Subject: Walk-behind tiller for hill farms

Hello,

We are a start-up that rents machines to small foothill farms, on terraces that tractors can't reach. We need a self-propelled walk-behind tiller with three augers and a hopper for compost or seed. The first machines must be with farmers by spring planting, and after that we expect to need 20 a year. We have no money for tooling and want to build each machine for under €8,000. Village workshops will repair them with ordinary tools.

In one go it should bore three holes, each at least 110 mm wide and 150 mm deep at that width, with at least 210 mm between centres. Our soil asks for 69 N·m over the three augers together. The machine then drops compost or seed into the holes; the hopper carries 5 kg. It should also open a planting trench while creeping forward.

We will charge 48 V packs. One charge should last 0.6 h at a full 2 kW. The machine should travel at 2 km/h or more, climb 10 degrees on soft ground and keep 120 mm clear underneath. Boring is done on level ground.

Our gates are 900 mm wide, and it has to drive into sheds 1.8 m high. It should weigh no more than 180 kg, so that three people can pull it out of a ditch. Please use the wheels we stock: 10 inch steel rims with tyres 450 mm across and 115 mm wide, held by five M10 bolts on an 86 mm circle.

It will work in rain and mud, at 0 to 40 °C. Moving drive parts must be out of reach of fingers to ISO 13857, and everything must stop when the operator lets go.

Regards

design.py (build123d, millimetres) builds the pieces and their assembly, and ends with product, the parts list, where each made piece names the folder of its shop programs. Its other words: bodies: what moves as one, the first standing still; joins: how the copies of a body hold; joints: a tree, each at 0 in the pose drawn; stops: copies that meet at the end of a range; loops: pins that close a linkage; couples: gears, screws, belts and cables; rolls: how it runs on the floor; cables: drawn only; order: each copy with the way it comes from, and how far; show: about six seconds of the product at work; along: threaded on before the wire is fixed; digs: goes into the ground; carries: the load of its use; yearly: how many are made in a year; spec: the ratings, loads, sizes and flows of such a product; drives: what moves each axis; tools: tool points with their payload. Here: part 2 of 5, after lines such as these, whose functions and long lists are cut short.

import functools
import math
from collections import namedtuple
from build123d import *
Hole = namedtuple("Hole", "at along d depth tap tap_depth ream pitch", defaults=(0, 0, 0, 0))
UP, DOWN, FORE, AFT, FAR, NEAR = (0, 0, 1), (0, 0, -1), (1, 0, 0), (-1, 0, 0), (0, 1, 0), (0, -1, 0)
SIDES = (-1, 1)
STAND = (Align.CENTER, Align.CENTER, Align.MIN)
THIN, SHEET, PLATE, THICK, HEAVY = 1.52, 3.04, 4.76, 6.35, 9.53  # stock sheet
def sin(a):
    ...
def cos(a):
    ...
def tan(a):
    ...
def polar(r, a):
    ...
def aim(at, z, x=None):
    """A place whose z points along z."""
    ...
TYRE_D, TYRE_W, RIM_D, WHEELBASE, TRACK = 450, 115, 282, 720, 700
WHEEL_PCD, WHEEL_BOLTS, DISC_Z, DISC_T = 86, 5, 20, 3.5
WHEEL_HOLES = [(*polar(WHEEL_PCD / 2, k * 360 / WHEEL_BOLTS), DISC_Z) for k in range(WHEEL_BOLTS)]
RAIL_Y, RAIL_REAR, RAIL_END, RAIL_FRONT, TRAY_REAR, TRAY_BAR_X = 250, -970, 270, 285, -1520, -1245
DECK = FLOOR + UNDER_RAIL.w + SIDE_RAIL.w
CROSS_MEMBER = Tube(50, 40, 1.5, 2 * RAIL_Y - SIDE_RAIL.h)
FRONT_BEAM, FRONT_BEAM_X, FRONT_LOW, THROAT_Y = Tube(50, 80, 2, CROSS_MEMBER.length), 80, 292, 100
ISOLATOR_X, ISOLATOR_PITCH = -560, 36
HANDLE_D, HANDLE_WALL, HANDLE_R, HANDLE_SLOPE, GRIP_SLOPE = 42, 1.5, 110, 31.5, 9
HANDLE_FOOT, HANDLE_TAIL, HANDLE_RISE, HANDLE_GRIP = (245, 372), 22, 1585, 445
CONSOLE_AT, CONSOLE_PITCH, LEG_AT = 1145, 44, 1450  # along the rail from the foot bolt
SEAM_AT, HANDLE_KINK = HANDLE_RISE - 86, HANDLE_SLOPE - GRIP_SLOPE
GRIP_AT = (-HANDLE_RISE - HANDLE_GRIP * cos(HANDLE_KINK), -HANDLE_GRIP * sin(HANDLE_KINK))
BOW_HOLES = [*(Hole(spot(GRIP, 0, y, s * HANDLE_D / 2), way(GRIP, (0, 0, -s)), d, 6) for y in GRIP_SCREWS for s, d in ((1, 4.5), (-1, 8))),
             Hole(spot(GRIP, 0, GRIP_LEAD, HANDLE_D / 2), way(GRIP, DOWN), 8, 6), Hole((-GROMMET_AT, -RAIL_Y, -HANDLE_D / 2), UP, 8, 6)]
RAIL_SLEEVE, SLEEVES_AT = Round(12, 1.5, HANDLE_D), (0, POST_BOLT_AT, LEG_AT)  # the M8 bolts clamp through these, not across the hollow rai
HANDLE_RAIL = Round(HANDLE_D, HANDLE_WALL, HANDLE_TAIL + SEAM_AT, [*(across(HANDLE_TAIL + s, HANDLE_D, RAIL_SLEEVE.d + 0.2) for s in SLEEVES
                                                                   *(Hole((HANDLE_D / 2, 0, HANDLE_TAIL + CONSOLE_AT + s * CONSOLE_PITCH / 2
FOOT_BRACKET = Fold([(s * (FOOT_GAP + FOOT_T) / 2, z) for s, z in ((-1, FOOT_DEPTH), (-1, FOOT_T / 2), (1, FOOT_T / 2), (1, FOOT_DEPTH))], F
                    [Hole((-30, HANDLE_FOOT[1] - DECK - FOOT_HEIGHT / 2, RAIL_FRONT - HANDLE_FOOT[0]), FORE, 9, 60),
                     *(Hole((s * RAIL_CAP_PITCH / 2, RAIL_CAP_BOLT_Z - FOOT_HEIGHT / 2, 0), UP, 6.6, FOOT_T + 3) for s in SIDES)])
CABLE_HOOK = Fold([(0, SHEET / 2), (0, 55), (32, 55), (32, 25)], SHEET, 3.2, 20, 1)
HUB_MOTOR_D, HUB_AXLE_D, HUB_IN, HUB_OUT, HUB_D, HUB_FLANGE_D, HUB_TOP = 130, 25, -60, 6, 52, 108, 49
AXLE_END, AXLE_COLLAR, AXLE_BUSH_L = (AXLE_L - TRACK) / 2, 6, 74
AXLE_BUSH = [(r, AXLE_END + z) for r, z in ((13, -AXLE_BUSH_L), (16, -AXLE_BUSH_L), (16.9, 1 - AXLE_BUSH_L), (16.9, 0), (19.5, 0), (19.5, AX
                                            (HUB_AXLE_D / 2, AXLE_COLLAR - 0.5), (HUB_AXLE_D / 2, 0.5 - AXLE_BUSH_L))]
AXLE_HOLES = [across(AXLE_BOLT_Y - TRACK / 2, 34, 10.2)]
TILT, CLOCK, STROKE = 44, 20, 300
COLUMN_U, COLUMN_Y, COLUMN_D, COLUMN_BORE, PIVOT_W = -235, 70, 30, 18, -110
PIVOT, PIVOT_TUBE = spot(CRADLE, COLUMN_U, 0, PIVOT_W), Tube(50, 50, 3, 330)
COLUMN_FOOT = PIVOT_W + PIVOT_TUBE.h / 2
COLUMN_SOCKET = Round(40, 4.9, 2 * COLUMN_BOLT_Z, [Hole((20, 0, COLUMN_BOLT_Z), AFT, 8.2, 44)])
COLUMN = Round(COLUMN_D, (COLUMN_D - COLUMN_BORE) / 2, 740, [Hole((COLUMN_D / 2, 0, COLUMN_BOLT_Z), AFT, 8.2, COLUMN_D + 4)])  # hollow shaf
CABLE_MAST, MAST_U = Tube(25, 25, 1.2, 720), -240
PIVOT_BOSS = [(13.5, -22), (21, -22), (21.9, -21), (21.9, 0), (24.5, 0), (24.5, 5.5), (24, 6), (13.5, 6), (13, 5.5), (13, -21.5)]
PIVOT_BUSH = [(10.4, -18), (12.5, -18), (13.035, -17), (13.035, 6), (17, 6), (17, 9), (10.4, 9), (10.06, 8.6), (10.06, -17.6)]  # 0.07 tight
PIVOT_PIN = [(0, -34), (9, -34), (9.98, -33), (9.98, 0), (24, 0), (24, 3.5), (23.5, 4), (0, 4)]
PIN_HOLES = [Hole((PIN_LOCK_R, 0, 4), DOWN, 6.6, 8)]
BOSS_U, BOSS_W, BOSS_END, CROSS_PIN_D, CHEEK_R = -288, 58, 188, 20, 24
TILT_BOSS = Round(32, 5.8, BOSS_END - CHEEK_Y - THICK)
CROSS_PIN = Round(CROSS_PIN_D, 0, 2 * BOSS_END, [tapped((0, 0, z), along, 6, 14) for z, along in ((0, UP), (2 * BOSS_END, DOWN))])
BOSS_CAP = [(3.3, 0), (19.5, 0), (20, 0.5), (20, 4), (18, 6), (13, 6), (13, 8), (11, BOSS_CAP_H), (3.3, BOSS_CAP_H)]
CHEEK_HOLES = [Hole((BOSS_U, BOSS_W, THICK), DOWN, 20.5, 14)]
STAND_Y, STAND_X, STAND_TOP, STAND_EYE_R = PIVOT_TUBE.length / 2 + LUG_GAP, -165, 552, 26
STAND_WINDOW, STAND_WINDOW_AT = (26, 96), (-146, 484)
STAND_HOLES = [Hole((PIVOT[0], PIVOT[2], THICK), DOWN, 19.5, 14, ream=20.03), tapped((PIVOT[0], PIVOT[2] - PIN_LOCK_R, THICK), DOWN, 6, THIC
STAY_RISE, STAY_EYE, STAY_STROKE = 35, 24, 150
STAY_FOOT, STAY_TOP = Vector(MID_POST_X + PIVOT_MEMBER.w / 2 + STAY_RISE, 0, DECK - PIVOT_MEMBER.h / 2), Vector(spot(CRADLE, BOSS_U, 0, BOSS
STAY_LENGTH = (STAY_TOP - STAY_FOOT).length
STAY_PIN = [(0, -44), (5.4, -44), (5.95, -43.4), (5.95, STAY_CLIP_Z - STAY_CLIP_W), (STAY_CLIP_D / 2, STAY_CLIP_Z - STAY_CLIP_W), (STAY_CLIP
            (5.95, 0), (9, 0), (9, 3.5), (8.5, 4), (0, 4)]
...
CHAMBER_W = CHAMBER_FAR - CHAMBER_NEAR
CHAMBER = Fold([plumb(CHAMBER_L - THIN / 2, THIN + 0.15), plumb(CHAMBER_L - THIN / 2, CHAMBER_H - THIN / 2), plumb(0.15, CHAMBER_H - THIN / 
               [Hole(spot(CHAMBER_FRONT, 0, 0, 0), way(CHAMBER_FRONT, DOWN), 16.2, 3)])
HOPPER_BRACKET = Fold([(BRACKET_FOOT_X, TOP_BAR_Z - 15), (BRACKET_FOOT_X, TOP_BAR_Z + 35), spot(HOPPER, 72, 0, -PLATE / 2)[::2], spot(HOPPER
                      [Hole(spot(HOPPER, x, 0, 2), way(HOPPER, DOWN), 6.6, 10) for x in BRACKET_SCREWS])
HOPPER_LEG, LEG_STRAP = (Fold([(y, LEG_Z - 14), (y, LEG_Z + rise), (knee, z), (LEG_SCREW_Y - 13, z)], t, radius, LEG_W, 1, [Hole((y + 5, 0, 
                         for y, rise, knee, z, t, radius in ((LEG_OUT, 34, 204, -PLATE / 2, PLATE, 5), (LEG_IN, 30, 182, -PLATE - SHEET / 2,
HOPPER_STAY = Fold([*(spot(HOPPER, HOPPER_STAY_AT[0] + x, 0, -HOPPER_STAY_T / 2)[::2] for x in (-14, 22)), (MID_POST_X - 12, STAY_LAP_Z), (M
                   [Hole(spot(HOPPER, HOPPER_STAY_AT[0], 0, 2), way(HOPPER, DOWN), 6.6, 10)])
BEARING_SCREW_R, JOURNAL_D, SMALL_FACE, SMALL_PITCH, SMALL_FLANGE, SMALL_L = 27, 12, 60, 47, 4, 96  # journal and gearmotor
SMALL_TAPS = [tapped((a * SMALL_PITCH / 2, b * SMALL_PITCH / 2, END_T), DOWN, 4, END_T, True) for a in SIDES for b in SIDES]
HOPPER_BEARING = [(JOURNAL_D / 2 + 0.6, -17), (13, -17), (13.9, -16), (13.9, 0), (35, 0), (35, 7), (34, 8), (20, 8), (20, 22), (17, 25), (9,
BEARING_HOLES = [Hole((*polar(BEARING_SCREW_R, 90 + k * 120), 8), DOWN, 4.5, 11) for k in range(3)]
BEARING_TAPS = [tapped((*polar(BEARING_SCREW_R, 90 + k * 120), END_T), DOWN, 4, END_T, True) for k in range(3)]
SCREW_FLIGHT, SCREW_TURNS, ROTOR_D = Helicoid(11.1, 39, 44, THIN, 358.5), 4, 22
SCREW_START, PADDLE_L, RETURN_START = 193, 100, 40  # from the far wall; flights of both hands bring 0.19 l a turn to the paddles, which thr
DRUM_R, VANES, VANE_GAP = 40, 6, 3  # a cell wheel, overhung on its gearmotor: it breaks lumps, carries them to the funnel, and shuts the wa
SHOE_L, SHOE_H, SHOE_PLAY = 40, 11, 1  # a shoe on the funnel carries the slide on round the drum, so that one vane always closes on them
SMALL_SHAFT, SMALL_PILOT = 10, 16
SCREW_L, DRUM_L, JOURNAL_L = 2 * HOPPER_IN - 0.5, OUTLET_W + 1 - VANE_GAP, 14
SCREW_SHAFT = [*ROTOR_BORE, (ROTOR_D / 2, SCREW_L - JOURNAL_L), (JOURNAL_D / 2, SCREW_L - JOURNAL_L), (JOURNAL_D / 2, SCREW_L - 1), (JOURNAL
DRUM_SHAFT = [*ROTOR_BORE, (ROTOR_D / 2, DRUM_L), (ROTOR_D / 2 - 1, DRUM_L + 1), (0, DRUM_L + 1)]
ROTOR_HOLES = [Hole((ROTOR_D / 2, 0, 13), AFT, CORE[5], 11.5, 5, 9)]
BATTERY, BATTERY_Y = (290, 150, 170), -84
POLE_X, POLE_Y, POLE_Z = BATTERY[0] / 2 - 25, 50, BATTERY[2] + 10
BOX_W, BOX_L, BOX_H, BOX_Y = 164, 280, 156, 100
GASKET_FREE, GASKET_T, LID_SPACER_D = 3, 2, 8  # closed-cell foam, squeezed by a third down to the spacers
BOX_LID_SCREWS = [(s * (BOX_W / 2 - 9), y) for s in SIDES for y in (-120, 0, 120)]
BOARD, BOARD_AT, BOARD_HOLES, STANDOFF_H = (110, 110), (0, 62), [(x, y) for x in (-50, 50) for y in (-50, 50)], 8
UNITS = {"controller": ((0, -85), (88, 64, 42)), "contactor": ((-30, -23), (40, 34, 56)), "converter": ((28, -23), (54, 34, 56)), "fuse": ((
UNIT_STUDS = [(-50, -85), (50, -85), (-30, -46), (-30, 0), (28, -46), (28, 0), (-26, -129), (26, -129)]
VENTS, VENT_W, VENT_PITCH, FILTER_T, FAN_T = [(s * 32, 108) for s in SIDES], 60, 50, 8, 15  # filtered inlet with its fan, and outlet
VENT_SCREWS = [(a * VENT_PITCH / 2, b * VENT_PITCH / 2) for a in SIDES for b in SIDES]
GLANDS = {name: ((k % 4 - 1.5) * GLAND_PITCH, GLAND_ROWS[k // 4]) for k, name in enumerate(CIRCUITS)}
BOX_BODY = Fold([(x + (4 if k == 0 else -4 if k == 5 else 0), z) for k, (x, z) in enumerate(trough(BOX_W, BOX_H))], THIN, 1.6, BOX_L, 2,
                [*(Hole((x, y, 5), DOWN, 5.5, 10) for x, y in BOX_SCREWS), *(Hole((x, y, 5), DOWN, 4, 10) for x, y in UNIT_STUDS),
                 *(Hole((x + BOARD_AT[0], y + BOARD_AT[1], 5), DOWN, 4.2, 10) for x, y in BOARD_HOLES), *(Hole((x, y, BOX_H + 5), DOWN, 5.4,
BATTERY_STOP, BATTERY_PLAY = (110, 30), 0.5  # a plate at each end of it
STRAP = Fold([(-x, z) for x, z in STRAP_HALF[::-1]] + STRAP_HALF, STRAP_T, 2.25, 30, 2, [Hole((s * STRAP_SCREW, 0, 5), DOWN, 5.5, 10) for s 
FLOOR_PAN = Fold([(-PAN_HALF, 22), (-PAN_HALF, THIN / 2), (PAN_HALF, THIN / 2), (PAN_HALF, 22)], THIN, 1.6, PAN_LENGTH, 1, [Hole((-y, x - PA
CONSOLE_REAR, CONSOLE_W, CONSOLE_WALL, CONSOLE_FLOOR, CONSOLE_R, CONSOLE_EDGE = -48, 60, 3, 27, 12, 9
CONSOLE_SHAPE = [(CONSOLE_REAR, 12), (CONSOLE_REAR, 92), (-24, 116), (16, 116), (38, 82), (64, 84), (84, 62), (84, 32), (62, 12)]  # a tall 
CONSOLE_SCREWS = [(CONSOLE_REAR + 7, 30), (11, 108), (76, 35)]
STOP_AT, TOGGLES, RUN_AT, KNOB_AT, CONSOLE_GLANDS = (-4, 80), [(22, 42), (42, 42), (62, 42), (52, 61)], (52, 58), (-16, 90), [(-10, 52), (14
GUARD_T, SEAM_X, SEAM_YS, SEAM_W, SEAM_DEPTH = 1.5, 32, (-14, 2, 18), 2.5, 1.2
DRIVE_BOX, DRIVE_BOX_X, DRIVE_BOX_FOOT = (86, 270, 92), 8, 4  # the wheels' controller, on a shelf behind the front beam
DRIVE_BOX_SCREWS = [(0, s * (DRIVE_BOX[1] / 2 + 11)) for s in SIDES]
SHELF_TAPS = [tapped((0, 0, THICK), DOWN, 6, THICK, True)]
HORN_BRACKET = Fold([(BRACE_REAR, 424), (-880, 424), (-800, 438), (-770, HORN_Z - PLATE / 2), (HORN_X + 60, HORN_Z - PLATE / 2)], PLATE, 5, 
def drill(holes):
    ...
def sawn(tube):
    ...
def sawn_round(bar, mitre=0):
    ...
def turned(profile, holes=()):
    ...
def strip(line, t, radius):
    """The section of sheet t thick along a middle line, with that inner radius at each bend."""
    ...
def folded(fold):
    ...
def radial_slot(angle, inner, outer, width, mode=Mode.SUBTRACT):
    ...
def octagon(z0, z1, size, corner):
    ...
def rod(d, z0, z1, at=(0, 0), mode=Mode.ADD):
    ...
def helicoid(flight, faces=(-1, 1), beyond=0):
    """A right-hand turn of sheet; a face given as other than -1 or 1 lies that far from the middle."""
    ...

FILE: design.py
def make_end_plug(tube):
    with BuildPart() as piece:
        with BuildSketch():
            RectangleRounded(tube.w, tube.h, 2 * tube.wall)
        extrude(amount=3)
        chamfer(piece.edges().group_by(Axis.Z)[-1], 1)
        with BuildSketch():
            RectangleRounded(tube.w - 2 * tube.wall + 0.04, tube.h - 2 * tube.wall + 0.04, tube.wall)
            RectangleRounded(tube.w - 8, tube.h - 8, 1, mode=Mode.SUBTRACT)
        extrude(amount=-11)
    return piece.part


def make_foot_bracket():
    return folded(FOOT_BRACKET)


def make_cable_hook():
    return folded(CABLE_HOOK)


def make_floor_pan():
    return folded(FLOOR_PAN)


def make_battery_stop():
    with BuildPart() as piece:
        with BuildSketch() as outline:
            Rectangle(*BATTERY_STOP, align=(Align.CENTER, Align.MIN))
            fillet(outline.vertices().group_by(Axis.Y)[-1], 8)
        extrude(amount=SHEET)
    return piece.part


def lug(width, rise):
    """An eye at the origin on a foot at y = -rise."""
    with BuildSketch() as outline:
        Circle(width / 2)
        Rectangle(width, rise, align=(Align.CENTER, Align.MAX))
    return outline.sketch


def make_head_stand():
    """An upright with a seat for the boss, and an arm forward to the pivot's eye, which stands on the front beam; x and y are the cart's x and z."""
    rear, beam_top, (x, _, z) = STAND_X - CROSS_MEMBER.w / 2, FRONT_LOW + FRONT_BEAM.h, PIVOT
    with BuildPart() as piece:
        with BuildSketch() as outline:
            Polygon((rear, DECK), (rear + CROSS_MEMBER.w, DECK), (-120, 425), (x - 26, z - 20), (x - 26, beam_top), (x + 22, beam_top), (x + 22, z), (x, z + 20), (-62, 472), (-48, STAND_TOP), (rear, STAND_TOP), align=None)
            fillet([v for v in outline.vertices() if v.Y > beam_top + 1 and v.X < x - 1], 8)
            with Locations((x, z)):
                Circle(STAND_EYE_R)
            with Locations((STAY_TOP.X, STAY_TOP.Z)):
                Circle(TILT_BOSS.d / 2, mode=Mode.SUBTRACT)
            with Locations(STAND_WINDOW_AT):
                RectangleRounded(*STAND_WINDOW, 6, mode=Mode.SUBTRACT)
        extrude(amount=THICK)
        drill(STAND_HOLES)
    return piece.part


def make_stay_lug():
    with BuildPart() as piece:
        extrude(lug(30, STAY_RISE), amount=THICK)
        drill([Hole((0, 0, THICK), DOWN, 12.2, THICK)])
    return piece.part


def handle_line():
    side = [(-SEAM_AT, 0), (-HANDLE_RISE, 0), GRIP_AT]
    return [Vector(x, s * RAIL_Y, z) for s in SIDES for x, z in side[::-s]]


def make_handle_rail():
    return sawn_round(HANDLE_RAIL)


def make_rail_sleeve():
    return sawn_round(RAIL_SLEEVE)


def make_handle_bow():
    points = handle_line()
    with BuildPart() as piece:
        with BuildLine() as path:
            FilletPolyline(*points, radius=HANDLE_R)
        with BuildSketch(Plane(points[0], z_dir=points[1] - points[0])):
            Circle(HANDLE_D / 2)
            Circle(HANDLE_D / 2 - HANDLE_WALL, mode=Mode.SUBTRACT)
        sweep(path=path.wire())
        drill(BOW_HOLES)
    return piece.part


def make_axle_bush():
    return turned(AXLE_BUSH, AXLE_HOLES)


def make_hub_motor():
    """The fixed part: axle, shoulder, and the case of motor, gears and brake."""
    r, foot, shoulder = HUB_AXLE_D / 2 - 0.05, AXLE_END - AXLE_BUSH_L, AXLE_END + AXLE_COLLAR
    return turned([(0, foot), (r - 1, foot), (r, foot + 1), (r, shoulder), (19, shoulder), (19, HUB_IN), (HUB_MOTOR_D / 2 - 6, HUB_IN), (HUB_MOTOR_D / 2, HUB_IN + 6), (HUB_MOTOR_D / 2, HUB_OUT),
                   (30.05, HUB_OUT), (30.05, -30), (0, -30)], AXLE_HOLES)


def make_wheel_hub():
    """The hub motor's output: a flange for the rim, a pilot and a cap."""
    r = HUB_FLANGE_D / 2
    return turned([(0, -29.9), (30, -29.9), (30, HUB_OUT + 0.5), (r, HUB_OUT + 0.5), (r, DISC_Z - 1), (r - 1, DISC_Z), (HUB_D / 2, DISC_Z), (HUB_D / 2, HUB_TOP - 2), (HUB_D / 2 - 2, HUB_TOP), (0, HUB_TOP)],
                  [Hole(at, DOWN, 10, DISC_Z - HUB_OUT) for at in WHEEL_HOLES])


def make_rim():
    z = DISC_Z + DISC_T / 2
    disc = strip([(26.2, z), (57, z), (68, 34), (86, 34), (102, 13), (113, 13)], DISC_T, 7)
    barrel = strip([(RIM_D / 2, -46), (126, -43), (126, -26), (113.5, -18), (113.5, 20), (126, 28), (126, 43), (RIM_D / 2, 46)], 2.5, 3)
    with BuildPart() as piece:
        revolve(Plane.XZ * disc, Axis.Z)
        revolve(Plane.XZ * barrel, Axis.Z)
        with PolarLocations(WHEEL_PCD / 2, WHEEL_BOLTS):
            Cylinder(5.5, 80, mode=Mode.SUBTRACT)
        with BuildSketch(Plane.XY.offset(5)):
            with PolarLocations(107, 4, 45):
                SlotOverall(24, 5, rotation=90)
        extrude(amount=14, mode=Mode.SUBTRACT)
    return piece.part


def make_tyre():
    r, half, blocks = TYRE_D / 2, TYRE_W / 2, 44
    with BuildPart() as piece:
        with BuildSketch(Plane.XZ):
            with BuildLine():
                Polyline((143, -45), (130, -41.5), (127.3, -38.5), (127.3, 38.5), (130, 41.5), (143, 45))
                walls = [ThreePointArc((143, s * 45), (178, s * half), (208, s * 53)) for s in SIDES]
                for s in SIDES:
                    ThreePointArc((208, s * 53), (217, s * 48), (r - 3, s * 40))
                ThreePointArc((r - 3, -40), (r, 0), (r - 3, 40))
            make_face()
            with Locations(*[wall @ along for wall in walls for along in (0.12, 0.76, 0.84)]):  # ribs round the sidewalls
                Circle(1.1)
        revolve(axis=Axis.Z)
        step = 360 / blocks
        cuts = [Rot(0, 0, (k + half_step / 2) * step) * Pos(r + 2, 0, z) * Rot(lean, 0, 0) for k in range(blocks) for z in (-26, -9, 9, 26) for half_step, lean in ((0, 17), (1, -17))]
        with Locations(*cuts):
            Box(14, 16, 3.6, mode=Mode.SUBTRACT)
        with Locations(*[Rot(0, 0, k * step / 2) * Pos(r - 2, 0, s * 48) * Rot(0, -s * 42, 0) for k in range(2 * blocks) for s in SIDES]):
            Box(16, 4, 34, mode=Mode.SUBTRACT)
    return piece.part


# ---------------------------------------------------------------- cage pieces
def ring(d):
    with BuildPart() as piece:
        with BuildSketch():
            Circle(d / 2)
            Circle(d / 2 - RING_T, mode=Mode.SUBTRACT)
        extrude(amount=RING_W)
    return piece.part


def make_lower_ring():
    return ring(LOWER_RING_D)


def make_upper_ring():
    return ring(RING_D)


def cage_plate(rim, ear, reach, guided):
    """A disc with an ear toward each bar; the two guided ones have an eye for each guide tube."""
    with BuildSketch() as outline:
        Circle(rim)
        with Locations(*[Rot(0, 0, a) for a in BAR_ANGLES]):
            RectangleRounded(ear, reach, 3, align=(Align.CENTER, Align.MIN))
        if guided:
            with Locations(*[Pos(p) * Rot(0, 0, CLOCK) for p in COLUMNS]):
                Circle(EAR_R)
                Rectangle(rim / 2, 2 * EAR_R, align=(Align.MIN, Align.CENTER))
                Circle(TUBE_D / 2 + 0.1, mode=Mode.SUBTRACT)
    return outline.sketch


def make_bottom_plate():
    outline = cage_plate(LOWER_RING_D / 2 - 1, BAR_W + 12, BAR_Y + BAR_H / 2, True)
    with BuildPart() as piece:
        with BuildSketch():
            add(outline)
            with Locations(*AUGER_SEATS):
                Circle(SHAFT_HOLE / 2, mode=Mode.SUBTRACT)
                with Locations(*BEARING_BOLTS):
                    Circle(4.5, mode=Mode.SUBTRACT)
            with Locations(DRAIN_AT):
                Circle(DRAIN_D / 2, mode=Mode.SUBTRACT)
        extrude(amount=SHEET)
    return piece.part


def disc(guided):
    """The lower one takes the guide tubes and the shafts' upper bearings."""
    outline = cage_plate(DISC_D / 2, DISC_TAB, BAR_Y - BAR_H / 2, guided)
    with BuildPart() as piece:
        with BuildSketch():
            add(outline)
            with Locations(*AUGER_SEATS):
                Circle(SHAFT_HOLE / 2, mode=Mode.SUBTRACT)
            if guided:
                with Locations(*[seat * Pos(p) for seat in AUGER_SEATS for p in BEARING_BOLTS]):
                    Circle(4.5, mode=Mode.SUBTRACT)
            radial_slot(IDLER_ANGLE, *(IDLER_R + r for r in TAKE_UP), 8.6)
        extrude(amount=PLATE)
    return piece.part


def make_lower_disc():
    return disc(True)


def make_upper_disc():
    return disc(False)


def make_top_plate():
    outline = cage_plate(RING_D / 2 + 6, BAR_W + 12, BAR_Y + BAR_H / 2, False)
    with BuildPart() as piece:
        with BuildSketch():
            add(outline)
            with Locations(AUGER_SEATS[0]):
                Circle(PILOT_D / 2 + 0.1, mode=Mode.SUBTRACT)
                with GridLocations(MOTOR_PITCH, MOTOR_PITCH, 2, 2):
                    Circle(3.3, mode=Mode.SUBTRACT)
            with Locations(*LID_SCREWS):
                Circle(LID_HOLE / 2, mode=Mode.SUBTRACT)
        extrude(amount=SHEET)
    return piece.part


def make_guide_tube():
    return turned(GUIDE_TUBE)


def make_tie_rod():
    return sawn_round(TIE_ROD)


def make_rod_sleeve():
    return sawn_round(ROD_SLEEVE)


def make_rod_ferrule():
    return sawn_round(ROD_FERRULE)


def make_rod_collar():
    with BuildPart() as piece:
        rod(ROD_COLLAR_D, 0, HEAVY)
        rod(TIE_ROD.d + 0.4, 0, HEAVY, mode=Mode.SUBTRACT)
    return piece.part


def make_cage_post():
    return sawn_round(CAGE_POST)


def make_ring_pull():
    with BuildPart() as piece:
        rod(10, -55, 0)
        rod(22, 0, 8)
        with Locations((0, 0, 22)):
            Torus(15, 4, rotation=(0, 90, 0))
        with Locations((0, 0, 55)):
            Torus(24, 3, rotation=(90, 0, 0))
    return piece.part


def make_near_bar():
    return sawn(NEAR_BAR)


def make_bar_sleeve():
    return sawn_round(BAR_SLEEVE)


def make_side_bar():
    return sawn(SIDE_BAR)


def make_back_bar():
    return sawn(BACK_BAR)


def make_pivot_tube():
    return sawn(PIVOT_TUBE)


def make_column():
    return sawn_round(COLUMN)


def make_column_socket():
    return sawn_round(COLUMN_SOCKET)


def make_cable_mast():
    return sawn(CABLE_MAST)


def make_tilt_cheek():
    """The cylinder's lever, notched over the pivot tube; x and y are the cradle's u and w."""
    back, low = COLUMN_U - PIVOT_TUBE.w / 2, PIVOT_W - 18
    with BuildPart() as piece:
        with BuildSketch():
            Polygon((back - 16, low), (back, low), (back, COLUMN_FOOT), (COLUMN_U + 18, COLUMN_FOOT), (MAST_U + 8, 0), (BOSS_U + 16, BOSS_W + 16), (BOSS_U - CHEEK_R + 1, BOSS_W), align=None)
            with Locations((BOSS_U, BOSS_W)):
                Circle(CHEEK_R)
        extrude(amount=THICK)
        drill(CHEEK_HOLES)
    return piece.part


def make_tilt_boss():
    return sawn_round(TILT_BOSS)


def make_cross_pin():
    return sawn_round(CROSS_PIN)


def make_boss_cap():
    return turned(BOSS_CAP)


def yoke_reach(side):
    """Length and bearing of a yoke arm, from the pivot tube to under its bracket."""
    run = Vector(polar(YOKE_SEAT_Y, side * 90 - CLOCK)) - Vector(COLUMN_U, side * YOKE_ROOT_Y)
    return run.length, math.degrees(math.atan2(run.Y, run.X))


def yoke_arm(side):
    """A tapered plate on edge, notched over the pivot tube; y is the cradle's w."""
    (length, angle), top = yoke_reach(side), YOKE_TOP - PLATE
    front = (PIVOT_TUBE.w / 2 + THICK / 2 * abs(sin(angle))) / cos(angle)
    with BuildPart() as piece:
        with BuildSketch() as outline:
            Polygon((-18, COLUMN_FOOT), (front, COLUMN_FOOT), (front, PIVOT_W - 12), (length + ARM_NOSE, SCRAPER_Z - 6 if side < 0 else top - 14), (length + ARM_NOSE, top), (length - 50, top), (-18, COLUMN_FOOT + 22), align=None)
            fillet([v for v in outline.vertices() if COLUMN_FOOT + 1 < v.Y < top - 1], 6)
        extrude(amount=THICK)
    return piece.part


def make_near_yoke_arm():
    return yoke_arm(-1)


def make_far_yoke_arm():
    return yoke_arm(1)


def yoke_plate(points):
    with BuildPart() as piece:
        with BuildSketch() as outline:
            with BuildLine():
                Polyline(points[-1], *points[:2])
                ThreePointArc(*points[1:4])
                Line(*points[3:5])
                ThreePointArc(*points[4:])
            make_face()
            with Locations(*AUGER_SEATS):
                Circle(STRIP_R, mode=Mode.SUBTRACT)
            fillet(outline.vertices(), 4)
        extrude(amount=PLATE, dir=UP)
    return piece.part


def make_near_yoke_plate():
    return yoke_plate(NEAR_HORN)


def make_far_yoke_plate():
    return yoke_plate(FAR_HORN)


def make_scraper():
    outline = strip(SCRAPER_LINE, SCRAPER_W, 50)
    with BuildPart() as piece:
        with BuildSketch() as tine:
            add(outline)
            fillet([v for v in tine.vertices() if min(math.dist((v.X, v.Y), SCRAPER_LINE[end]) for end in (0, -1)) < SCRAPER_W], 6)
        extrude(amount=SHEET, dir=UP)
    return piece.part


def make_feed_bracket():
    return folded(FEED_BRACKET)


def make_bar_cap():
    with BuildPart() as piece:
        with BuildSketch():
            RectangleRounded(BAR_W - 1, BAR_H - 1, 3.5)
        extrude(amount=HEAVY)
        drill(CAP_TAP)
    return piece.part


def make_pivot_boss():
    return turned(PIVOT_BOSS)


def make_pivot_bush():
    return turned(PIVOT_BUSH)


def make_pivot_pin():
    return turned(PIVOT_PIN, PIN_HOLES)


def make_stay_pin():
    return turned(STAY_PIN)


@functools.cache
def make_bush():
    return turned(BUSH)


def make_shaft_cover():
    return sawn_round(SHAFT_COVER)


def make_shaft_cap():
    return turned(SHAFT_CAP, CAP_HOLES)


def lift_line():
    return [Vector(x, s * LIFT_SPAN / 2, 0) for x, s in ((0, -1), (LIFT_OUT, -1), (LIFT_OUT, 1), (0, 1))]


def make_lid_handle():
    points = lift_line()
    with BuildPart() as piece:
        with BuildLine() as path:
            FilletPolyline(*points, radius=LIFT_R)
        with BuildSketch(Plane(points[0], z_dir=FORE)):
            Circle(LIFT_D / 2)
        sweep(path=path.wire())
    return piece.part

def make_feed_actuator():
    """Electric slide: the nose over its screw's end bearing, end cap, ribbed tube, gear stages, motor and rear cap; +X faces the side bar."""
    pad = ACTUATOR_Y - BAR_Y - BAR_H / 2
    with BuildPart() as piece:
        rod(42, NOSE_Z, 62)
        chamfer(piece.edges().sort_by(Axis.Z)[0], 2)
        octagon(62, 72, 66, 16)
        octagon(72, 92, 74, 13)
        with BuildSketch(Plane.XY.offset(92)) as section:
            RectangleRounded(70, 70, 11)
            with PolarLocations(35, 4):
                with GridLocations(1, 26, 1, 2):
                    Rectangle(7, 6, mode=Mode.SUBTRACT)
        extrude(amount=280)
        octagon(372, 600, 83, 11)
        for z0, z1 in ((372, 398), (401, 416), (419, 440), (443, 456), (459, 598)):
            octagon(z0, z1, 86, 12)
        octagon(600, 624, 88, 14)
        octagon(624, ACTUATOR_TOP, 76, 16)
        for z in (62, 612):
            with Locations((0, 0, z)):
                with PolarLocations(44 if z < 100 else 53, 4, 45):
                    Cylinder(8, 24, align=STAND, mode=Mode.SUBTRACT)
        for r, z, out in ((39.6, 86, -1), (48.7, 612, 1)):  # the heads of both caps' screws
            with BuildSketch(Plane.XY.offset(z)):
                with PolarLocations(r, 4, 45):
                    Circle(3.2)
                    RegularPolygon(1.5, 6, major_radius=False, mode=Mode.SUBTRACT)
            extrude(amount=4 * out)
        with Locations((0, 0, 613)):
            with PolarLocations(44, 4):
                Box(3, 34, 12, mode=Mode.SUBTRACT)
        for z in (sum(ACTUATOR_SCREWS[:2]) / 2, sum(ACTUATOR_SCREWS[2:]) / 2):
            with Locations((pad - 7, 0, z)):
                Box(14, 36, 48)
        with Locations((SLIDE_BAR_X + SLIDE_BAR[0] / 2, 0, 0)):
            Box(SLIDE_BAR[0] + 0.2, SLIDE_BAR[1] + 0.2, SLIDE_BAR_ZS[1], align=STAND, mode=Mode.SUBTRACT)
        drill([Hole((pad, 0, z), AFT, 8, 12) for z in ACTUATOR_SCREWS] + [Hole((0, 0, ACTUATOR_TOP), DOWN, 16, 10)])
    return piece.part


def make_feed_slide():
    with BuildPart() as piece:
        with Locations((SLIDE_BAR_X + SLIDE_BAR[0] / 2, 0, SLIDE_BAR_ZS[0])):
            Box(*SLIDE_BAR, SLIDE_BAR_ZS[1] - SLIDE_BAR_ZS[0], align=STAND)
        drill([Hole((SLIDE_BAR_X, 0, z), FORE, 8, SLIDE_BAR[0]) for z in SLIDE_BOLTS])
    return piece.part


def make_cable_boot():
    """A hood over the actuator's lead, which leaves it toward +Y."""
    with BuildPart() as piece:
        add(turned([(5, -8), (8, -8), (8, 0), (33, 0), (33, 14), (27, 18), (26, 42), (15, 46), (13, 56), (0, 56), (0, 36), (5, 36)]))
        drill([Hole((0, 30, BOOT_LEAD_Z), NEAR, 10, 30)])
    return piece.part


def make_elbow_gland():
    with BuildPart() as piece:
        rod(16, -8, 0)
        rod(22, 0, 24)
        fillet(piece.edges().sort_by(Axis.Z)[-1], 3)
        with Locations(aim((0, 0, 12), NEAR)):
            Cylinder(9, 32, align=STAND)
            Cylinder(4.2, 32, align=STAND, mode=Mode.SUBTRACT)
        rod(8.6, -8, 17, mode=Mode.SUBTRACT)
    return piece.part


def make_tilt_actuator():
    """Eye at the origin, screw tube along Z, motor beside it."""
    with BuildPart() as piece:
        with Locations(Rot(0, 90, 0)):
            Cylinder(13, STAY_EYE)
        Box(STAY_EYE, 26, 30, align=STAND)
        with BuildSketch(Plane.XY.offset(26)):
            with Locations((0, 30)):
                RectangleRounded(62, 112, 24)
        extrude(amount=56)
        rod(50, 82, STAY_LENGTH - 60)
        rod(56, STAY_LENGTH - 60, STAY_LENGTH - 44)
        rod(56, 82, 190, (0, 56))
        rod(28.2, 60, STAY_LENGTH, mode=Mode.SUBTRACT)
        drill([Hole((STAY_EYE / 2, 0, 0), AFT, 12, STAY_EYE)])
    return piece.part


def make_tilt_rod():
    with BuildPart() as piece:
        rod(28, 64, STAY_LENGTH - 38)
        with Locations((0, 0, STAY_LENGTH)):
            Cylinder(18, STAY_EYE, rotation=(0, 90, 0))
            Box(STAY_EYE - 6, 20, 40, align=(Align.CENTER, Align.CENTER, Align.MAX))
        drill([Hole((STAY_EYE / 2, 0, STAY_LENGTH), AFT, CROSS_PIN_D + 0.1, STAY_EYE)])
    return piece.part


# ---------------------------------------------------------------- auger drive pieces
def make_drive_shaft():
    return sawn_round(DRIVE_SHAFT)


def make_front_shaft():
    return sawn_round(FRONT_SHAFT)


def make_far_shaft():
    return sawn_round(FAR_SHAFT)


def make_lower_sleeve():
    return sawn_round(LOWER_SLEEVE)


def make_upper_sleeve():
    return sawn_round(UPPER_SLEEVE)


def make_dust_ring(d):
    """A V-ring, stretched onto its shaft; its lip runs on the face at z = 0."""
    r = 0.97 * d / 2
    return turned([(r, -DUST_RING_H), (DUST_RING_D / 2 - 2, -DUST_RING_H), (DUST_RING_D / 2 - 2, -5), (r + 3, -4), (DUST_RING_D / 2, -1), (DUST_RING_D / 2, 0), (r, -3)])


def make_bearing_housing():
    ear = (BEARING_L - BEARING_PITCH) / 2
    lean = math.degrees(math.asin((BEARING_W / 2 - ear) / (BEARING_PITCH / 2)))
    quarter = [polar(BEARING_W / 2, lean), (ear * cos(lean), BEARING_PITCH / 2 + ear * sin(lean))]
    half = quarter + [(-x, y) for x, y in quarter[::-1]]
    with BuildPart() as piece:
        with BuildSketch():
            Polygon(*half, *[(-x, -y) for x, y in half], align=None)
            Circle(BEARING_W / 2)
            with Locations(*BEARING_BOLTS):
                Circle(ear)
                Circle(4.5, mode=Mode.SUBTRACT)
        extrude(amount=BEARING_T)
        rod(BEARING_D, BEARING_T, BEARING_H)
        rod(RACE_D + 0.1, 0, BEARING_H, mode=Mode.SUBTRACT)
    return piece.part


def make_bearing_race():
    return turned([(r, z) for r, zs in ((SHAFT_D / 2 + 0.01, RACE_ZS[::-1]), (RACE_D / 2, RACE_ZS)) for z in zs], [Hole((RACE_D / 2, 0, RACE_SCREW_Z), AFT, 6, 6)])


def make_auger_plate():
    """A spider that ties the three lower bearings together under their bolts."""
    with BuildPart() as piece:
        with BuildSketch() as outline:
            with Locations(*AUGER_SEATS):
                Rectangle(AUGER_R, AUGER_PLATE_ARM, align=(Align.MAX, Align.CENTER))
                Rectangle(*AUGER_PAD)
            fillet(outline.vertices(), 16)
            with Locations(*AUGER_SEATS):
                Circle(BEARING_D / 2 + 0.5, mode=Mode.SUBTRACT)
                with Locations(*BEARING_BOLTS):
                    Circle(4.5, mode=Mode.SUBTRACT)
        extrude(amount=SHEET)
    return piece.part


def make_idler_spindle():
    return turned(IDLER_SPINDLE, IDLER_HOLES)


def make_idler_spacer():
    return sawn_round(IDLER_SPACER)


def toothed_disc():
    """Teeth about z = 0, a roller seat toward +X."""
    with BuildSketch(Plane.XY.offset(-SPROCKET_W / 2)) as outline:
        Circle(SPROCKET_R + 4)
        with PolarLocations(SPROCKET_R, TEETH):
            Circle(ROLLER_D / 2 + 0.15, mode=Mode.SUBTRACT)
            Polygon((-2.3, -3.7), (6, -8), (6, 8), (-2.3, 3.7), align=None, mode=Mode.SUBTRACT)
    extrude(outline.sketch, amount=SPROCKET_W)


def make_sprocket():
    with BuildPart() as piece:
        toothed_disc()
        rod(SPROCKET_HUB, SPROCKET_W / 2, SPROCKET_H - SPROCKET_W / 2)
        rod(SHAFT_D + 0.04, -10, 30, mode=Mode.SUBTRACT)
        drill([Hole((SPROCKET_HUB / 2, 0, SPROCKET_PIN_Z), AFT, DRIVE_PIN_D, SPROCKET_HUB)])
    return piece.part


def make_idler_sprocket():
    with BuildPart() as piece:
        toothed_disc()
        rod(46, -7, 7)
        rod(24.1, -7, 7, mode=Mode.SUBTRACT)
    return piece.part


def chain_route():
    """The rollers' centres, and for each sprocket the bearing of one roller on it."""
    per_degree, stretches = TEETH * CHAIN_PITCH / 360, chain_path(IDLER_R)
    pitch = CHAIN_PITCH - CHAIN_SLACK / LINKS
    rollers, phases, ahead = [], [], 0
    for (centre, start, angle, run), (following, begin, *_) in zip(stretches, stretches[1:] + stretches[:1]):
        wrap, sign = abs(angle) * per_degree, math.copysign(1, angle)
        leave, meet = centre + Vector(polar(SPROCKET_R, start + angle)), following + Vector(polar(SPROCKET_R, begin))
        phases.append(start + sign * ahead / per_degree)
        while ahead < wrap + run - 1e-3:
            rollers.append(centre + Vector(polar(SPROCKET_R, start + sign * ahead / per_degree)) if ahead < wrap else leave + (meet - leave) * ((ahead - wrap) / run))
            ahead += pitch
        ahead -= wrap + run
    return rollers, phases


def make_chain():
    rollers = chain_route()[0]
    links = [Pos((a + b) / 2) * Rot(0, 0, math.degrees(math.atan2((b - a).Y, (b - a).X))) for a, b in zip(rollers, rollers[1:] + rollers[:1])]
    with BuildPart() as piece:
        with Locations(*rollers):
            Cylinder(ROLLER_D / 2, 7.8)
            Cylinder(2.2, 16.6)
        for chosen, z, width in ((links[::2], 3.9, 11.4), (links[1::2], 5.5, 10.6)):
            with BuildSketch(Plane.XY.offset(z), Plane.XY.offset(-z - 1.6)):
                with Locations(*chosen):
                    SlotCenterToCenter(CHAIN_PITCH, width)
            extrude(amount=1.6)
    return piece.part


def band_arc(inner, outer, z, height, arc, middle=0, mode=Mode.ADD):
    """So many degrees of a ring about the cage's axis."""
    with BuildSketch(Plane.XZ.rotated((0, 0, middle - arc / 2))) as section:
        with Locations((inner, z)):
            Rectangle(outer - inner, height, align=Align.MIN)
    revolve(section.sketch, Axis.Z, arc, mode=mode)


def make_chain_guard():
    """A panel about z = 0; both edges are notched for the tabs of its rims."""
    with BuildPart() as piece:
        band_arc(BAND_R, BAND_R + BAND_T, -BAND_H / 2, BAND_H, BAND_ARC)
        for z in BAND_RIM_ZS:
            for angle in BAND_TAB_ANGLES:
                band_arc(BAND_R, BAND_R + BAND_T, z, BAND_T, BAND_NOTCH_ARC, angle, Mode.SUBTRACT)
        drill(BAND_HOLES)
    return piece.part


def make_guard_rim():
    with BuildPart() as piece:
        band_arc(DISC_D / 2 + BAND_RIM_GAP, BAND_R, 0, BAND_T, BAND_ARC)
        for arc, angle in zip(BAND_TAB_ARCS, BAND_TAB_ANGLES):
            band_arc(BAND_R, BAND_R + BAND_T, 0, BAND_T, arc, angle)
    return piece.part


def make_guard_sleeve():
    with BuildPart() as piece:
        rod(BAND_FLANGE_D, 0, BAND_FLANGE_T)
        rod(BAND_SLEEVE_D, -BAND_T, 0)
        rod(BAND_SLEEVE_BORE, -BAND_T, BAND_FLANGE_T, mode=Mode.SUBTRACT)
    return piece.part


def make_guard_lug():
    """It stands on a disc along y = 0, and reaches over the guard's rim to the band at x = 0."""
    toe = GUARD_LUG_FOOT - GUARD_LUG_L
    with BuildPart() as piece:
        with BuildSketch():
            Polygon((-GUARD_LUG_L, 0), (toe, 0), (toe, GUARD_LUG_STEP), (0, GUARD_LUG_STEP), (0, GUARD_LUG_H), (-GUARD_LUG_L, GUARD_LUG_H), align=None)
        extrude(amount=HEAVY)
        drill(GUARD_LUG_TAP)
    return piece.part


def make_gearmotor():
    with BuildPart() as piece:
        octagon(0, 10, MOTOR_FACE, 4)
        rod(80, 10, 112)
        octagon(112, MOTOR_L - 32, 84, 24)
        with Locations((0, 0, 122)):
            with PolarLocations(42, 4):
                with GridLocations(1, 12, 1, 3):
                    Box(4, 4, 116, align=STAND, mode=Mode.SUBTRACT)
        octagon(MOTOR_L - 32, MOTOR_L - 10, 88, 26)
        octagon(MOTOR_L - 10, MOTOR_L, 72, 21)
        rod(PILOT_D - 0.04, -PILOT_H, 0)
        rod(OUTPUT_D + 0.2, -PILOT_H, 48, mode=Mode.SUBTRACT)
        with GridLocations(MOTOR_PITCH, MOTOR_PITCH, 2, 2):
            Cylinder(3.3, 10, align=STAND, mode=Mode.SUBTRACT)
    return piece.part


def make_gearmotor_output():
    with BuildPart() as piece:
        rod(OUTPUT_D, -OUTPUT_L, 47.9)
        rod(SHAFT_D + 0.04, -OUTPUT_L, 42, mode=Mode.SUBTRACT)
        drill([Hole((OUTPUT_D / 2, 0, OUTPUT_PIN_Z), AFT, DRIVE_PIN_D, OUTPUT_D)])
    return piece.part


# ---------------------------------------------------------------- auger pieces
def make_auger_core():
    return sawn_round(AUGER_CORE)


def make_auger_socket():
    return turned(AUGER_SOCKET, SOCKET_HOLES)


def make_auger_plug():
    return turned(AUGER_PLUG, PLUG_HOLES)


def make_flight():
    return helicoid(FLIGHT)


def make_tooth():
    """Its back edge lies along X, and its bevelled edge toward -Y."""
    with BuildPart() as piece:
        with BuildSketch(Plane.YZ):
            Polygon((0, 0), (0, SHEET), (SHEET / tan(TOOTH_BEVEL) - TOOTH_W, SHEET), (-TOOTH_W, 0), align=None)
        extrude(amount=TOOTH_L, dir=FORE)
    return piece.part


def make_centre_blade():
    """Its edge lies toward -Y; each half is bevelled behind the face that leads as the auger turns."""
    heel = PLATE / tan(BLADE_BEVEL) - BLADE_H
    with BuildPart() as piece:
        for along, lower, upper in ((AFT, -BLADE_H, heel), (FORE, heel, -BLADE_H)):
            with BuildSketch(Plane.YZ):
                Polygon((0, 0), (0, PLATE), (upper, PLATE), (lower, 0), align=None)
            extrude(amount=BLADE_L / 2, dir=along)
    return piece.part


# ---------------------------------------------------------------- hopper pieces
def make_hopper_trough():
    """The walls' upper edges and the outlet are cut square to the sheet."""
    with BuildPart() as piece:
        add(folded(TROUGH))
        for s in SIDES:
            with BuildSketch(Plane((s * (HOPPER_L - THIN) / 2, 0, 0), x_dir=FAR, z_dir=(cos(HOPPER_SLOPE), 0, sin(HOPPER_SLOPE)))):
                Polygon(*[(y, (rim_z(y) - 0.15) / cos(HOPPER_SLOPE)) for y in (-HOPPER_W, HOPPER_W)], (-HOPPER_W, 2 * HOPPER_H), align=None)
                if s > 0:
                    with Locations((OUTLET_Y, OUTLET_SILL)):
                        Rectangle(OUTLET_W, OUTLET_TOP - OUTLET_SILL, align=(Align.CENTER, Align.MIN))
            extrude(amount=THIN, both=True, mode=Mode.SUBTRACT)
    return piece.part


def rim_corners(inset):
    """The corners of an outline that lies so far within the hopper's walls."""
    half = HOPPER_W / 2 - min(inset, END_T - 0.5)
    return [(a * (HOPPER_L / 2 - inset) - b * half * tan(RIM_RISE) * tan(HOPPER_SLOPE), b * half / cos(RIM_RISE)) for a, b in ((-1, -1), (1, -1), (1, 1), (-1, 1))]


def make_hopper_rim():
    """Flush with the end walls inside, so that the screw can be lifted out."""
    with BuildPart() as piece:
        with BuildSketch() as outline:
            for inset, mode in ((-RIM_OUT, Mode.ADD), (LIP - RIM_OUT, Mode.SUBTRACT)):
                Polygon(*rim_corners(inset), align=None, mode=mode)
            fillet(outline.vertices(), 5)
        extrude(amount=SHEET)
        drill(GRID_TAPS)
    return piece.part


def make_hopper_grid():
    """Keeps hands off the screw."""
    with BuildPart() as piece:
        with BuildSketch() as outline:
            Polygon(*rim_corners(0), align=None)
            fillet(outline.vertices(), 4)
            with GridLocations(GRID_PITCH, GRID_PITCH, 5, 10):
                Rectangle(GRID_HOLE, GRID_HOLE, mode=Mode.SUBTRACT)
            with Locations(*GRID_SCREWS):
                Circle(2.25, mode=Mode.SUBTRACT)
        extrude(amount=SHEET)
    return piece.part


def make_hopper_liner():
    with BuildPart() as piece:
        add(folded(LINER))
        with Locations(SILL):
            Box((OUTLET_TOP - SILL_Z) / sin(LINER_SLOPES[1]), OUTLET_W, 2 * THIN, align=(Align.MIN, Align.CENTER, Align.CENTER), mode=Mode.SUBTRACT)
    return piece.part


def make_hopper_slide():
    with BuildPart() as piece:
        Box(SLIDE_L, SLIDE_W, THIN, align=(Align.MIN, Align.CENTER, Align.MIN))
    return piece.part


def make_slide_cheek():
    """Closes the room between the liner and the hopper's front wall, beside the slide."""
    front, low, high = HOPPER_L / 2 - THIN - 0.2, SILL_Z - 4, OUTLET_TOP + 5
    back = [(liner_x(1, z) + THIN / 2 / sin(LINER_SLOPES[1]), z) for z in (high, low)]
    with BuildPart() as piece:
        with BuildSketch():
            Polygon(*back, plumb(front, OUTLET_SILL - 2), plumb(front, high), align=None)
        extrude(amount=THIN)
    return piece.part


def wall(xs, zs, axis, bore=0, taps=()):
    """An end wall with plumb edges, about a rotor's axis."""
    with BuildPart() as piece:
        with BuildSketch() as outline:
            with Locations((-axis[0], -axis[1])):
                Polygon(*[plumb(xs[a], zs[b]) for a, b in ((0, 0), (1, 0), (1, 1), (0, 1))], align=None)
            fillet(outline.vertices(), 2)
            if bore:
                Circle(bore / 2, mode=Mode.SUBTRACT)
        extrude(amount=END_T)
        drill(taps)
    return piece.part


def make_hopper_near_end():
    return wall((-HOPPER_L / 2, HOPPER_L / 2), (0, rim_z(-HOPPER_W / 2)), SCREW_AT, 28, BEARING_TAPS)


def make_hopper_far_end():
    return wall((-HOPPER_L / 2, HOPPER_L / 2), (0, rim_z(HOPPER_IN)), SCREW_AT, SMALL_PILOT + 0.4, SMALL_TAPS)


CHAMBER_WALL = ((HOPPER_L / 2 + 0.1, HOPPER_L / 2 + CHAMBER_L - THIN - 0.1), (THIN + 0.1, CHAMBER_H - THIN - 0.1), DRUM_AT)
WINDOW_PLACE = Pos(HOPPER_L / 2 + WINDOW_AT[0] - DRUM_AT[0], WINDOW_AT[1] - DRUM_AT[1])


def make_chamber_baffle():
    with BuildPart() as piece:
        add(wall(*CHAMBER_WALL))
        with BuildSketch(WINDOW_PLACE):
            RectangleRounded(*WINDOW, 2)
        extrude(amount=END_T, mode=Mode.SUBTRACT)
    return piece.part


def make_window_pane():
    with BuildPart() as piece:
        with BuildSketch():
            RectangleRounded(*(size + 2 * PANE_LAP for size in WINDOW), 2)
        extrude(amount=PANE_T)
    return piece.part


def make_chamber_end():
    return wall(*CHAMBER_WALL, SMALL_PILOT + 0.4, SMALL_TAPS)


def make_chamber():
    return folded(CHAMBER)


def make_mouth_frame():
    """Stiffens the chamber's open end."""
    with BuildPart() as piece:
        with BuildSketch() as outline:
            for inset, mode in ((0, Mode.ADD), (FRAME_W, Mode.SUBTRACT)):
                xs, zs = (0.1 + inset, CHAMBER_L + 1 - inset), (inset - 1, CHAMBER_H + 1 - inset)
                Polygon(*[plumb(xs[a], zs[b]) for a, b in ((0, 0), (1, 0), (1, 1), (0, 1))], align=None, mode=mode)
            fillet(outline.vertices(), 3)
        extrude(amount=SHEET)
    return piece.part


def make_chamber_floor():
    """About the middle of its mouth; a tab reaches past the far wall for two of the funnel's screws."""
    with BuildPart() as piece:
        with BuildSketch():
            with Locations((HOPPER_L / 2 - MOUTH_X, CHAMBER_NEAR - OUTLET_Y)):
                Rectangle(CHAMBER_L, CHAMBER_W + FLOOR_TAB, align=Align.MIN)
            RectangleRounded(MOUTH_L, OUTLET_W, 2, mode=Mode.SUBTRACT)
            with Locations(*FUNNEL_SCREWS):
                Circle(2.7, mode=Mode.SUBTRACT)
        extrude(amount=THIN)
    return piece.part


def make_spout():
    """A flange under the chamber's mouth, a funnel, a spigot for the chute, and a shoe that rises through the mouth to the drum."""
    top, neck = Plane.XY.offset(-FUNNEL_FLANGE), Plane(FUNNEL_NECK)
    first, last = FUNNEL_SCREWS[0][1], FUNNEL_SCREWS[-1][1]
    with BuildPart() as piece:
        with BuildSketch(top):
            with Locations((0, (first + last) / 2)):
                RectangleRounded(MOUTH_L + 12, last - first + 13, 6)
            with Locations(*FUNNEL_SCREWS):
                Circle(2.25, mode=Mode.SUBTRACT)
        extrude(amount=FUNNEL_FLANGE)
        for wall, mode in ((FUNNEL_WALL, Mode.ADD), (0, Mode.SUBTRACT)):
            with BuildSketch(top):
                RectangleRounded(MOUTH_L + 2 * wall, OUTLET_W + 2 * wall, 2 + wall)
            with BuildSketch(neck) as throat:
                Circle(SPOUT_D / 2 - FUNNEL_WALL + wall)
            loft(mode=mode)
            extrude(throat.sketch, amount=-CHUTE_LAP, mode=mode)
        with BuildSketch(top):
            with Locations((MOUTH_L / 2, 0)):
                RectangleRounded(MOUTH_L - SHOE_PLAY - SHOE_L, OUTLET_W, 2, align=(Align.MAX, Align.CENTER))
        extrude(amount=FUNNEL_FLANGE, mode=Mode.SUBTRACT)
        with BuildSketch(Plane.XZ):
            with Locations((SHOE_PLAY - MOUTH_L / 2, 0)):
                Rectangle(SHOE_L, SHOE_H, align=Align.MIN)
            with Locations((DRUM_AT[0] - MOUTH_X, DRUM_AT[1])):
                Circle(DRUM_R + VANE_GAP, mode=Mode.SUBTRACT)
        extrude(amount=OUTLET_W / 2 - SHOE_PLAY, both=True)
    return piece.part


def make_chute():
    return sawn_round(CHUTE)


def make_splitter():
    """A socket for the chute, a neck, three ducts that part at two knife edges, and an ear."""
    half, wall = SPLITTER_W / 2 - SPLITTER_WALL, SPLITTER_WALL
    near, middle, far = ([(y + s * SPLITTER_MOUTH / 2, SPLITTER_LOW) for s in SIDES] for y in MOUTH_YS)
    first, second = ([(y + s * wall / 2, z) for s in SIDES] for y, z in KNIFE_EDGES)
    neck = [(s * half, z) for s in SIDES[::-1] for z in (SPLITTER_NECK, SPLITTER_TOP - wall)[::s]]
    with BuildPart() as piece:
        with Locations((-half, 0, THICK)):
            Box(25, 2 * SPLITTER_SCREWS[1][1] + 16, SPLITTER_EAR, align=(Align.MAX, Align.CENTER, Align.MIN))
        for more, mode in ((wall, Mode.ADD), (0, Mode.SUBTRACT)):
            with BuildSketch(Plane.YZ):
                Polygon(*near, *first, *middle, *second, *far, *neck, align=None)
                if more:
                    offset(amount=more, kind=Kind.INTERSECTION)
            extrude(amount=half + more, both=True, mode=mode)
        split(bisect_by=Plane.XY.offset(SPLITTER_LOW + 1))
        rod(SPLITTER_W - 0.2, SPLITTER_TOP, SPLITTER_TOP + 20)
        rod(CHUTE_D + 0.8, SPLITTER_TOP, SPLITTER_TOP + 20, mode=Mode.SUBTRACT)
        rod(SPOUT_D + 2, SPLITTER_TOP - wall, SPLITTER_TOP, mode=Mode.SUBTRACT)
        drill([Hole((*at, THICK + SPLITTER_EAR), DOWN, 5.6, SPLITTER_EAR) for at in SPLITTER_SCREWS])
    return piece.part


def make_splitter_seat():
    with BuildPart() as piece:
        with BuildSketch():
            with Locations((SPLITTER_SCREWS[0][0], 0)):
                RectangleRounded(22, 2 * SPLITTER_SCREWS[1][1] + 22, 3)
        extrude(amount=THICK)
        drill(SEAT_TAPS)
    return piece.part


def make_hose_clip():
    with BuildPart() as piece:
        rod(CHUTE_D + 1.4, 0, 9)
        with Locations(aim((CHUTE_D / 2 + 4.5, -10, 4.5), FAR)):
            Cylinder(4.2, 20, align=STAND)
        rod(CHUTE_D, 0, 9, mode=Mode.SUBTRACT)
    return piece.part


def make_hopper_bracket():
    return folded(HOPPER_BRACKET)


def make_hopper_leg():
    return folded(HOPPER_LEG)


def make_leg_strap():
    return folded(LEG_STRAP)


def make_hopper_stay():
    return folded(HOPPER_STAY)


def make_hopper_bearing():
    return turned(HOPPER_BEARING, BEARING_HOLES)


def make_screw_shaft():
    return turned(SCREW_SHAFT, ROTOR_HOLES)


def make_drum_shaft():
    return turned(DRUM_SHAFT, ROTOR_HOLES)


def make_screw_flight():
    return helicoid(SCREW_FLIGHT)


def make_return_flight():
    with BuildPart() as piece:
        mirror(helicoid(SCREW_FLIGHT), Plane.XZ)
    return piece.part


def make_paddle():
    with BuildPart() as piece:
        with BuildSketch():
            RectangleRounded(SCREW_FLIGHT.outer - ROTOR_D / 2, PADDLE_L, 2, align=(Align.MIN, Align.MAX))
        extrude(amount=SHEET)
    return piece.part


def make_drum_vane():
    with BuildPart() as piece:
        with BuildSketch():
            RectangleRounded(DRUM_R - ROTOR_D / 2, DRUM_L - VANE_GAP, 2, align=(Align.MIN, Align.MIN))
        extrude(amount=THIN)
    return piece.part


def make_hopper_motor():
    """Face at z = 0, body toward -Z."""
    with BuildPart() as piece:
        with BuildSketch():
            RectangleRounded(SMALL_FACE, SMALL_FACE, 6)
            with GridLocations(SMALL_PITCH, SMALL_PITCH, 2, 2):
                Circle(2.25, mode=Mode.SUBTRACT)
        extrude(amount=-SMALL_FLANGE)
        rod(52, -42, 0)
        rod(46, -SMALL_L, -42)
        rod(SMALL_PILOT, 0, 2)
        rod(SMALL_SHAFT + 0.1, -20, 2, mode=Mode.SUBTRACT)
    return piece.part


def make_hopper_motor_shaft():
    with BuildPart() as piece:
        rod(SMALL_SHAFT, -19.9, 24)
        with Locations((SMALL_SHAFT / 2 - 1, 0, 8)):
            Box(3, 8, 20, align=(Align.MIN, Align.CENTER, Align.MIN), mode=Mode.SUBTRACT)
    return piece.part


# ---------------------------------------------------------------- electric pieces
def make_battery():
    with BuildPart() as piece:
        Box(*BATTERY, align=STAND)
        fillet(piece.edges().group_by(Axis.Z)[-1] + piece.edges().filter_by(Axis.Z), 6)
        for s in SIDES:
            rod(16, BATTERY[2], POLE_Z, (POLE_X, s * POLE_Y))
        with Locations(aim((-BATTERY[0] / 2, -POLE_Y, BATTERY[2] - 40), AFT)):  # charging socket
            Cylinder(13, 10, align=STAND)
    return piece.part


def make_battery_strap():
    return folded(STRAP)


def make_isolator():
    with BuildPart() as piece:
        with BuildSketch():
            RectangleRounded(60, 86, 8)
        extrude(amount=42)
        with Locations((0, 14, 42)):
            Cylinder(17, 5, align=STAND)
            Box(8, 34, 16, align=STAND)
        drill([Hole((s * ISOLATOR_PITCH / 2, 0, 0), UP, 5, 12) for s in SIDES])
    return piece.part


def make_box_body():
    return folded(BOX_BODY)


def box_end(*patterns):
    """Each pattern is a diameter and the places of its holes."""
    with BuildPart() as piece:
        with BuildSketch():
            RectangleRounded(BOX_W, BOX_H, 3, align=(Align.CENTER, Align.MIN))
            for d, places in patterns:
                with Locations(*places):
                    Circle(d / 2, mode=Mode.SUBTRACT)
        extrude(amount=THIN)
    return piece.part


def make_box_end():
    return box_end((VENT_W - 4, VENTS), (4.5, [(x + a, z + b) for x, z in VENTS for a, b in VENT_SCREWS]))


def make_gland_plate():
    return box_end((16.2, GLANDS.values()))


def vent_frame():
    with BuildSketch() as outline:
        RectangleRounded(VENT_W, VENT_W, 4)
        with Locations(*VENT_SCREWS):
            Circle(2.2, mode=Mode.SUBTRACT)
    return outline.sketch


def make_vent_filter():
    with BuildPart() as piece:
        extrude(vent_frame(), amount=FILTER_T)
        with GridLocations(1, 7.5, 1, 6):
            Box(38, 5.5, FILTER_T, align=STAND, mode=Mode.SUBTRACT)
    return piece.part


def make_box_fan():
    with BuildPart() as piece:
        extrude(vent_frame(), amount=FAN_T)
        rod(VENT_W - 3, 0, FAN_T, mode=Mode.SUBTRACT)
        rod(26, 1, FAN_T)
        with Locations((0, 0, FAN_T - 2)):
            with PolarLocations(20, 4, 45):
                Box(20, 3, 2, align=STAND)
    return piece.part

def box_cover(t, hole, window):
    with BuildPart() as piece:
        with BuildSketch():
            RectangleRounded(BOX_W, BOX_L + 12, 4)
            if window:
                RectangleRounded(BOX_W - 36, BOX_L - 12, 4, mode=Mode.SUBTRACT)
            with Locations(*BOX_LID_SCREWS):
                Circle(hole / 2, mode=Mode.SUBTRACT)
        extrude(amount=t)
    return piece.part


def make_box_lid():
    return box_cover(THIN, 4.5, False)


def make_box_gasket():
    return box_cover(GASKET_FREE, LID_SPACER_D, True)


def make_control_board():
    with BuildPart() as piece:
        with BuildSketch():
            Rectangle(*BOARD)
            with Locations(*BOARD_HOLES):
                Circle(1.6, mode=Mode.SUBTRACT)
        extrude(amount=1.6)
    return piece.part


def make_unit(name):
    """A potted unit with two feet, each with a hole."""
    (x, y), size = UNITS[name]
    feet = [(a - x, b - y) for a, b in sorted(UNIT_STUDS, key=lambda p: (abs(p[0] - x) > 1 and abs(p[1] - y) > 1, math.dist(p, (x, y))))[:2]]
    with BuildPart() as piece:
        Box(*size, align=STAND)
        with Locations(*feet):
            Box(12, 12, 2, align=STAND)
            Cylinder(2.25, 2, align=STAND, mode=Mode.SUBTRACT)
    return piece.part


def console_outline(inset=0):
    with BuildSketch() as outline:
        Polygon(*CONSOLE_SHAPE[::-1], align=None)
        fillet(outline.vertices(), CONSOLE_R)
        if inset:
            offset(amount=-inset)
    return outline.sketch


def console_body(inset):
    """Open toward +Y, and rounded toward -Y."""
    outline = Plane.XZ.offset(-CONSOLE_W / 2) * console_outline(inset)
    with BuildPart() as body:
        extrude(outline, amount=CONSOLE_W - inset, dir=NEAR)
        fillet(body.faces().sort_by(Axis.Y)[0].edges(), CONSOLE_EDGE - inset)
    return body.part


def make_console():
    """Two switch pods on a saddle for the rail; its origin lies on the rail's axis."""
    skin, under_skin, inside = (console_body(inset) for inset in (0, SEAM_DEPTH, CONSOLE_WALL))
    with BuildPart() as piece:
        add(skin)
        with BuildPart(mode=Mode.SUBTRACT):
            with Locations((SEAM_X, 0, CONSOLE_FLOOR)):
                Box(SEAM_W, CONSOLE_W, 100, align=STAND)
            with Locations(*[(0, y, CONSOLE_FLOOR + 4) for y in SEAM_YS]):
                Box(100, SEAM_W, 100, align=(Align.MIN, Align.CENTER, Align.MIN))
            add(under_skin, mode=Mode.SUBTRACT)
        with BuildPart(mode=Mode.SUBTRACT):
            add(inside)
            split(bisect_by=Plane.XY.offset(CONSOLE_FLOOR))
            with Locations(*[aim((x, 0, z), FAR) for x, z in CONSOLE_SCREWS]):
                Cylinder(5.5, CONSOLE_W, mode=Mode.SUBTRACT)
        with Locations((0, 0, -0.3)):
            Cylinder(HANDLE_D / 2 + 0.3, 200, rotation=(0, 90, 0), mode=Mode.SUBTRACT)
        drill([Hole((s * CONSOLE_PITCH / 2, 0, CONSOLE_FLOOR), DOWN, 5.6, 10) for s in SIDES])
        drill([Hole((62, 18, CONSOLE_FLOOR), DOWN, 3, 16)])  # drain
        drill([Hole((x, CONSOLE_W / 2, z), NEAR, 2.3, 13) for x, z in CONSOLE_SCREWS])
        drill([Hole((x, -CONSOLE_W / 2, z), FAR, d, CONSOLE_WALL) for (x, z), d in ((STOP_AT, 22.5), *((at, 6.4) for at in TOGGLES))])
        drill([Hole((CONSOLE_REAR, *p), FORE, 16.4, CONSOLE_WALL) for p in CONSOLE_GLANDS])
    return piece.part


def make_console_lid():
    outline = console_outline()
    with BuildPart() as piece:
        extrude(outline, amount=CONSOLE_WALL, dir=DOWN)
        fillet(piece.faces().sort_by(Axis.Z)[0].edges(), 2)
        drill([Hole((*at, 0), DOWN, d, CONSOLE_WALL) for d, places in ((3.4, CONSOLE_SCREWS), (16.4, (RUN_AT, KNOB_AT))) for at in places])
    return piece.part


def make_button_guard():
    """A washer under the stop button, with a shroud on one side."""
    with BuildPart() as piece:
        rod(46, 0, 18)
        rod(41, GUARD_T, 18, mode=Mode.SUBTRACT)
        with Locations((0, 0, GUARD_T)):
            Box(30, 50, 20, align=(Align.MAX, Align.CENTER, Align.MIN), mode=Mode.SUBTRACT)
        rod(22.3, 0, GUARD_T, mode=Mode.SUBTRACT)
    return piece.part


def make_drive_box():
    """A sealed case with cooling ribs in front, and a foot at each end."""
    with BuildPart() as piece:
        Box(*DRIVE_BOX, align=STAND)
        fillet(piece.edges().group_by(Axis.Z)[-1] + piece.edges().filter_by(Axis.Z), 5)
        with Locations((DRIVE_BOX[0] / 2, 0, 8)):
            with GridLocations(1, 14, 1, 3):
                Box(4, 4, DRIVE_BOX[2] - 16, align=STAND)
        with Locations(*DRIVE_BOX_SCREWS):
            Box(40, 24, DRIVE_BOX_FOOT, align=STAND)
            Cylinder(3.3, DRIVE_BOX_FOOT, align=STAND, mode=Mode.SUBTRACT)
    return piece.part


def make_box_shelf():
    with BuildPart() as piece:
        with BuildSketch():
            RectangleRounded(2 * (FRONT_BEAM_X - FRONT_BEAM.w / 2 - DRIVE_BOX_X), 44, 3)
        extrude(amount=THICK)
        drill(SHELF_TAPS)
    return piece.part


def make_horn_bracket():
    return folded(HORN_BRACKET)
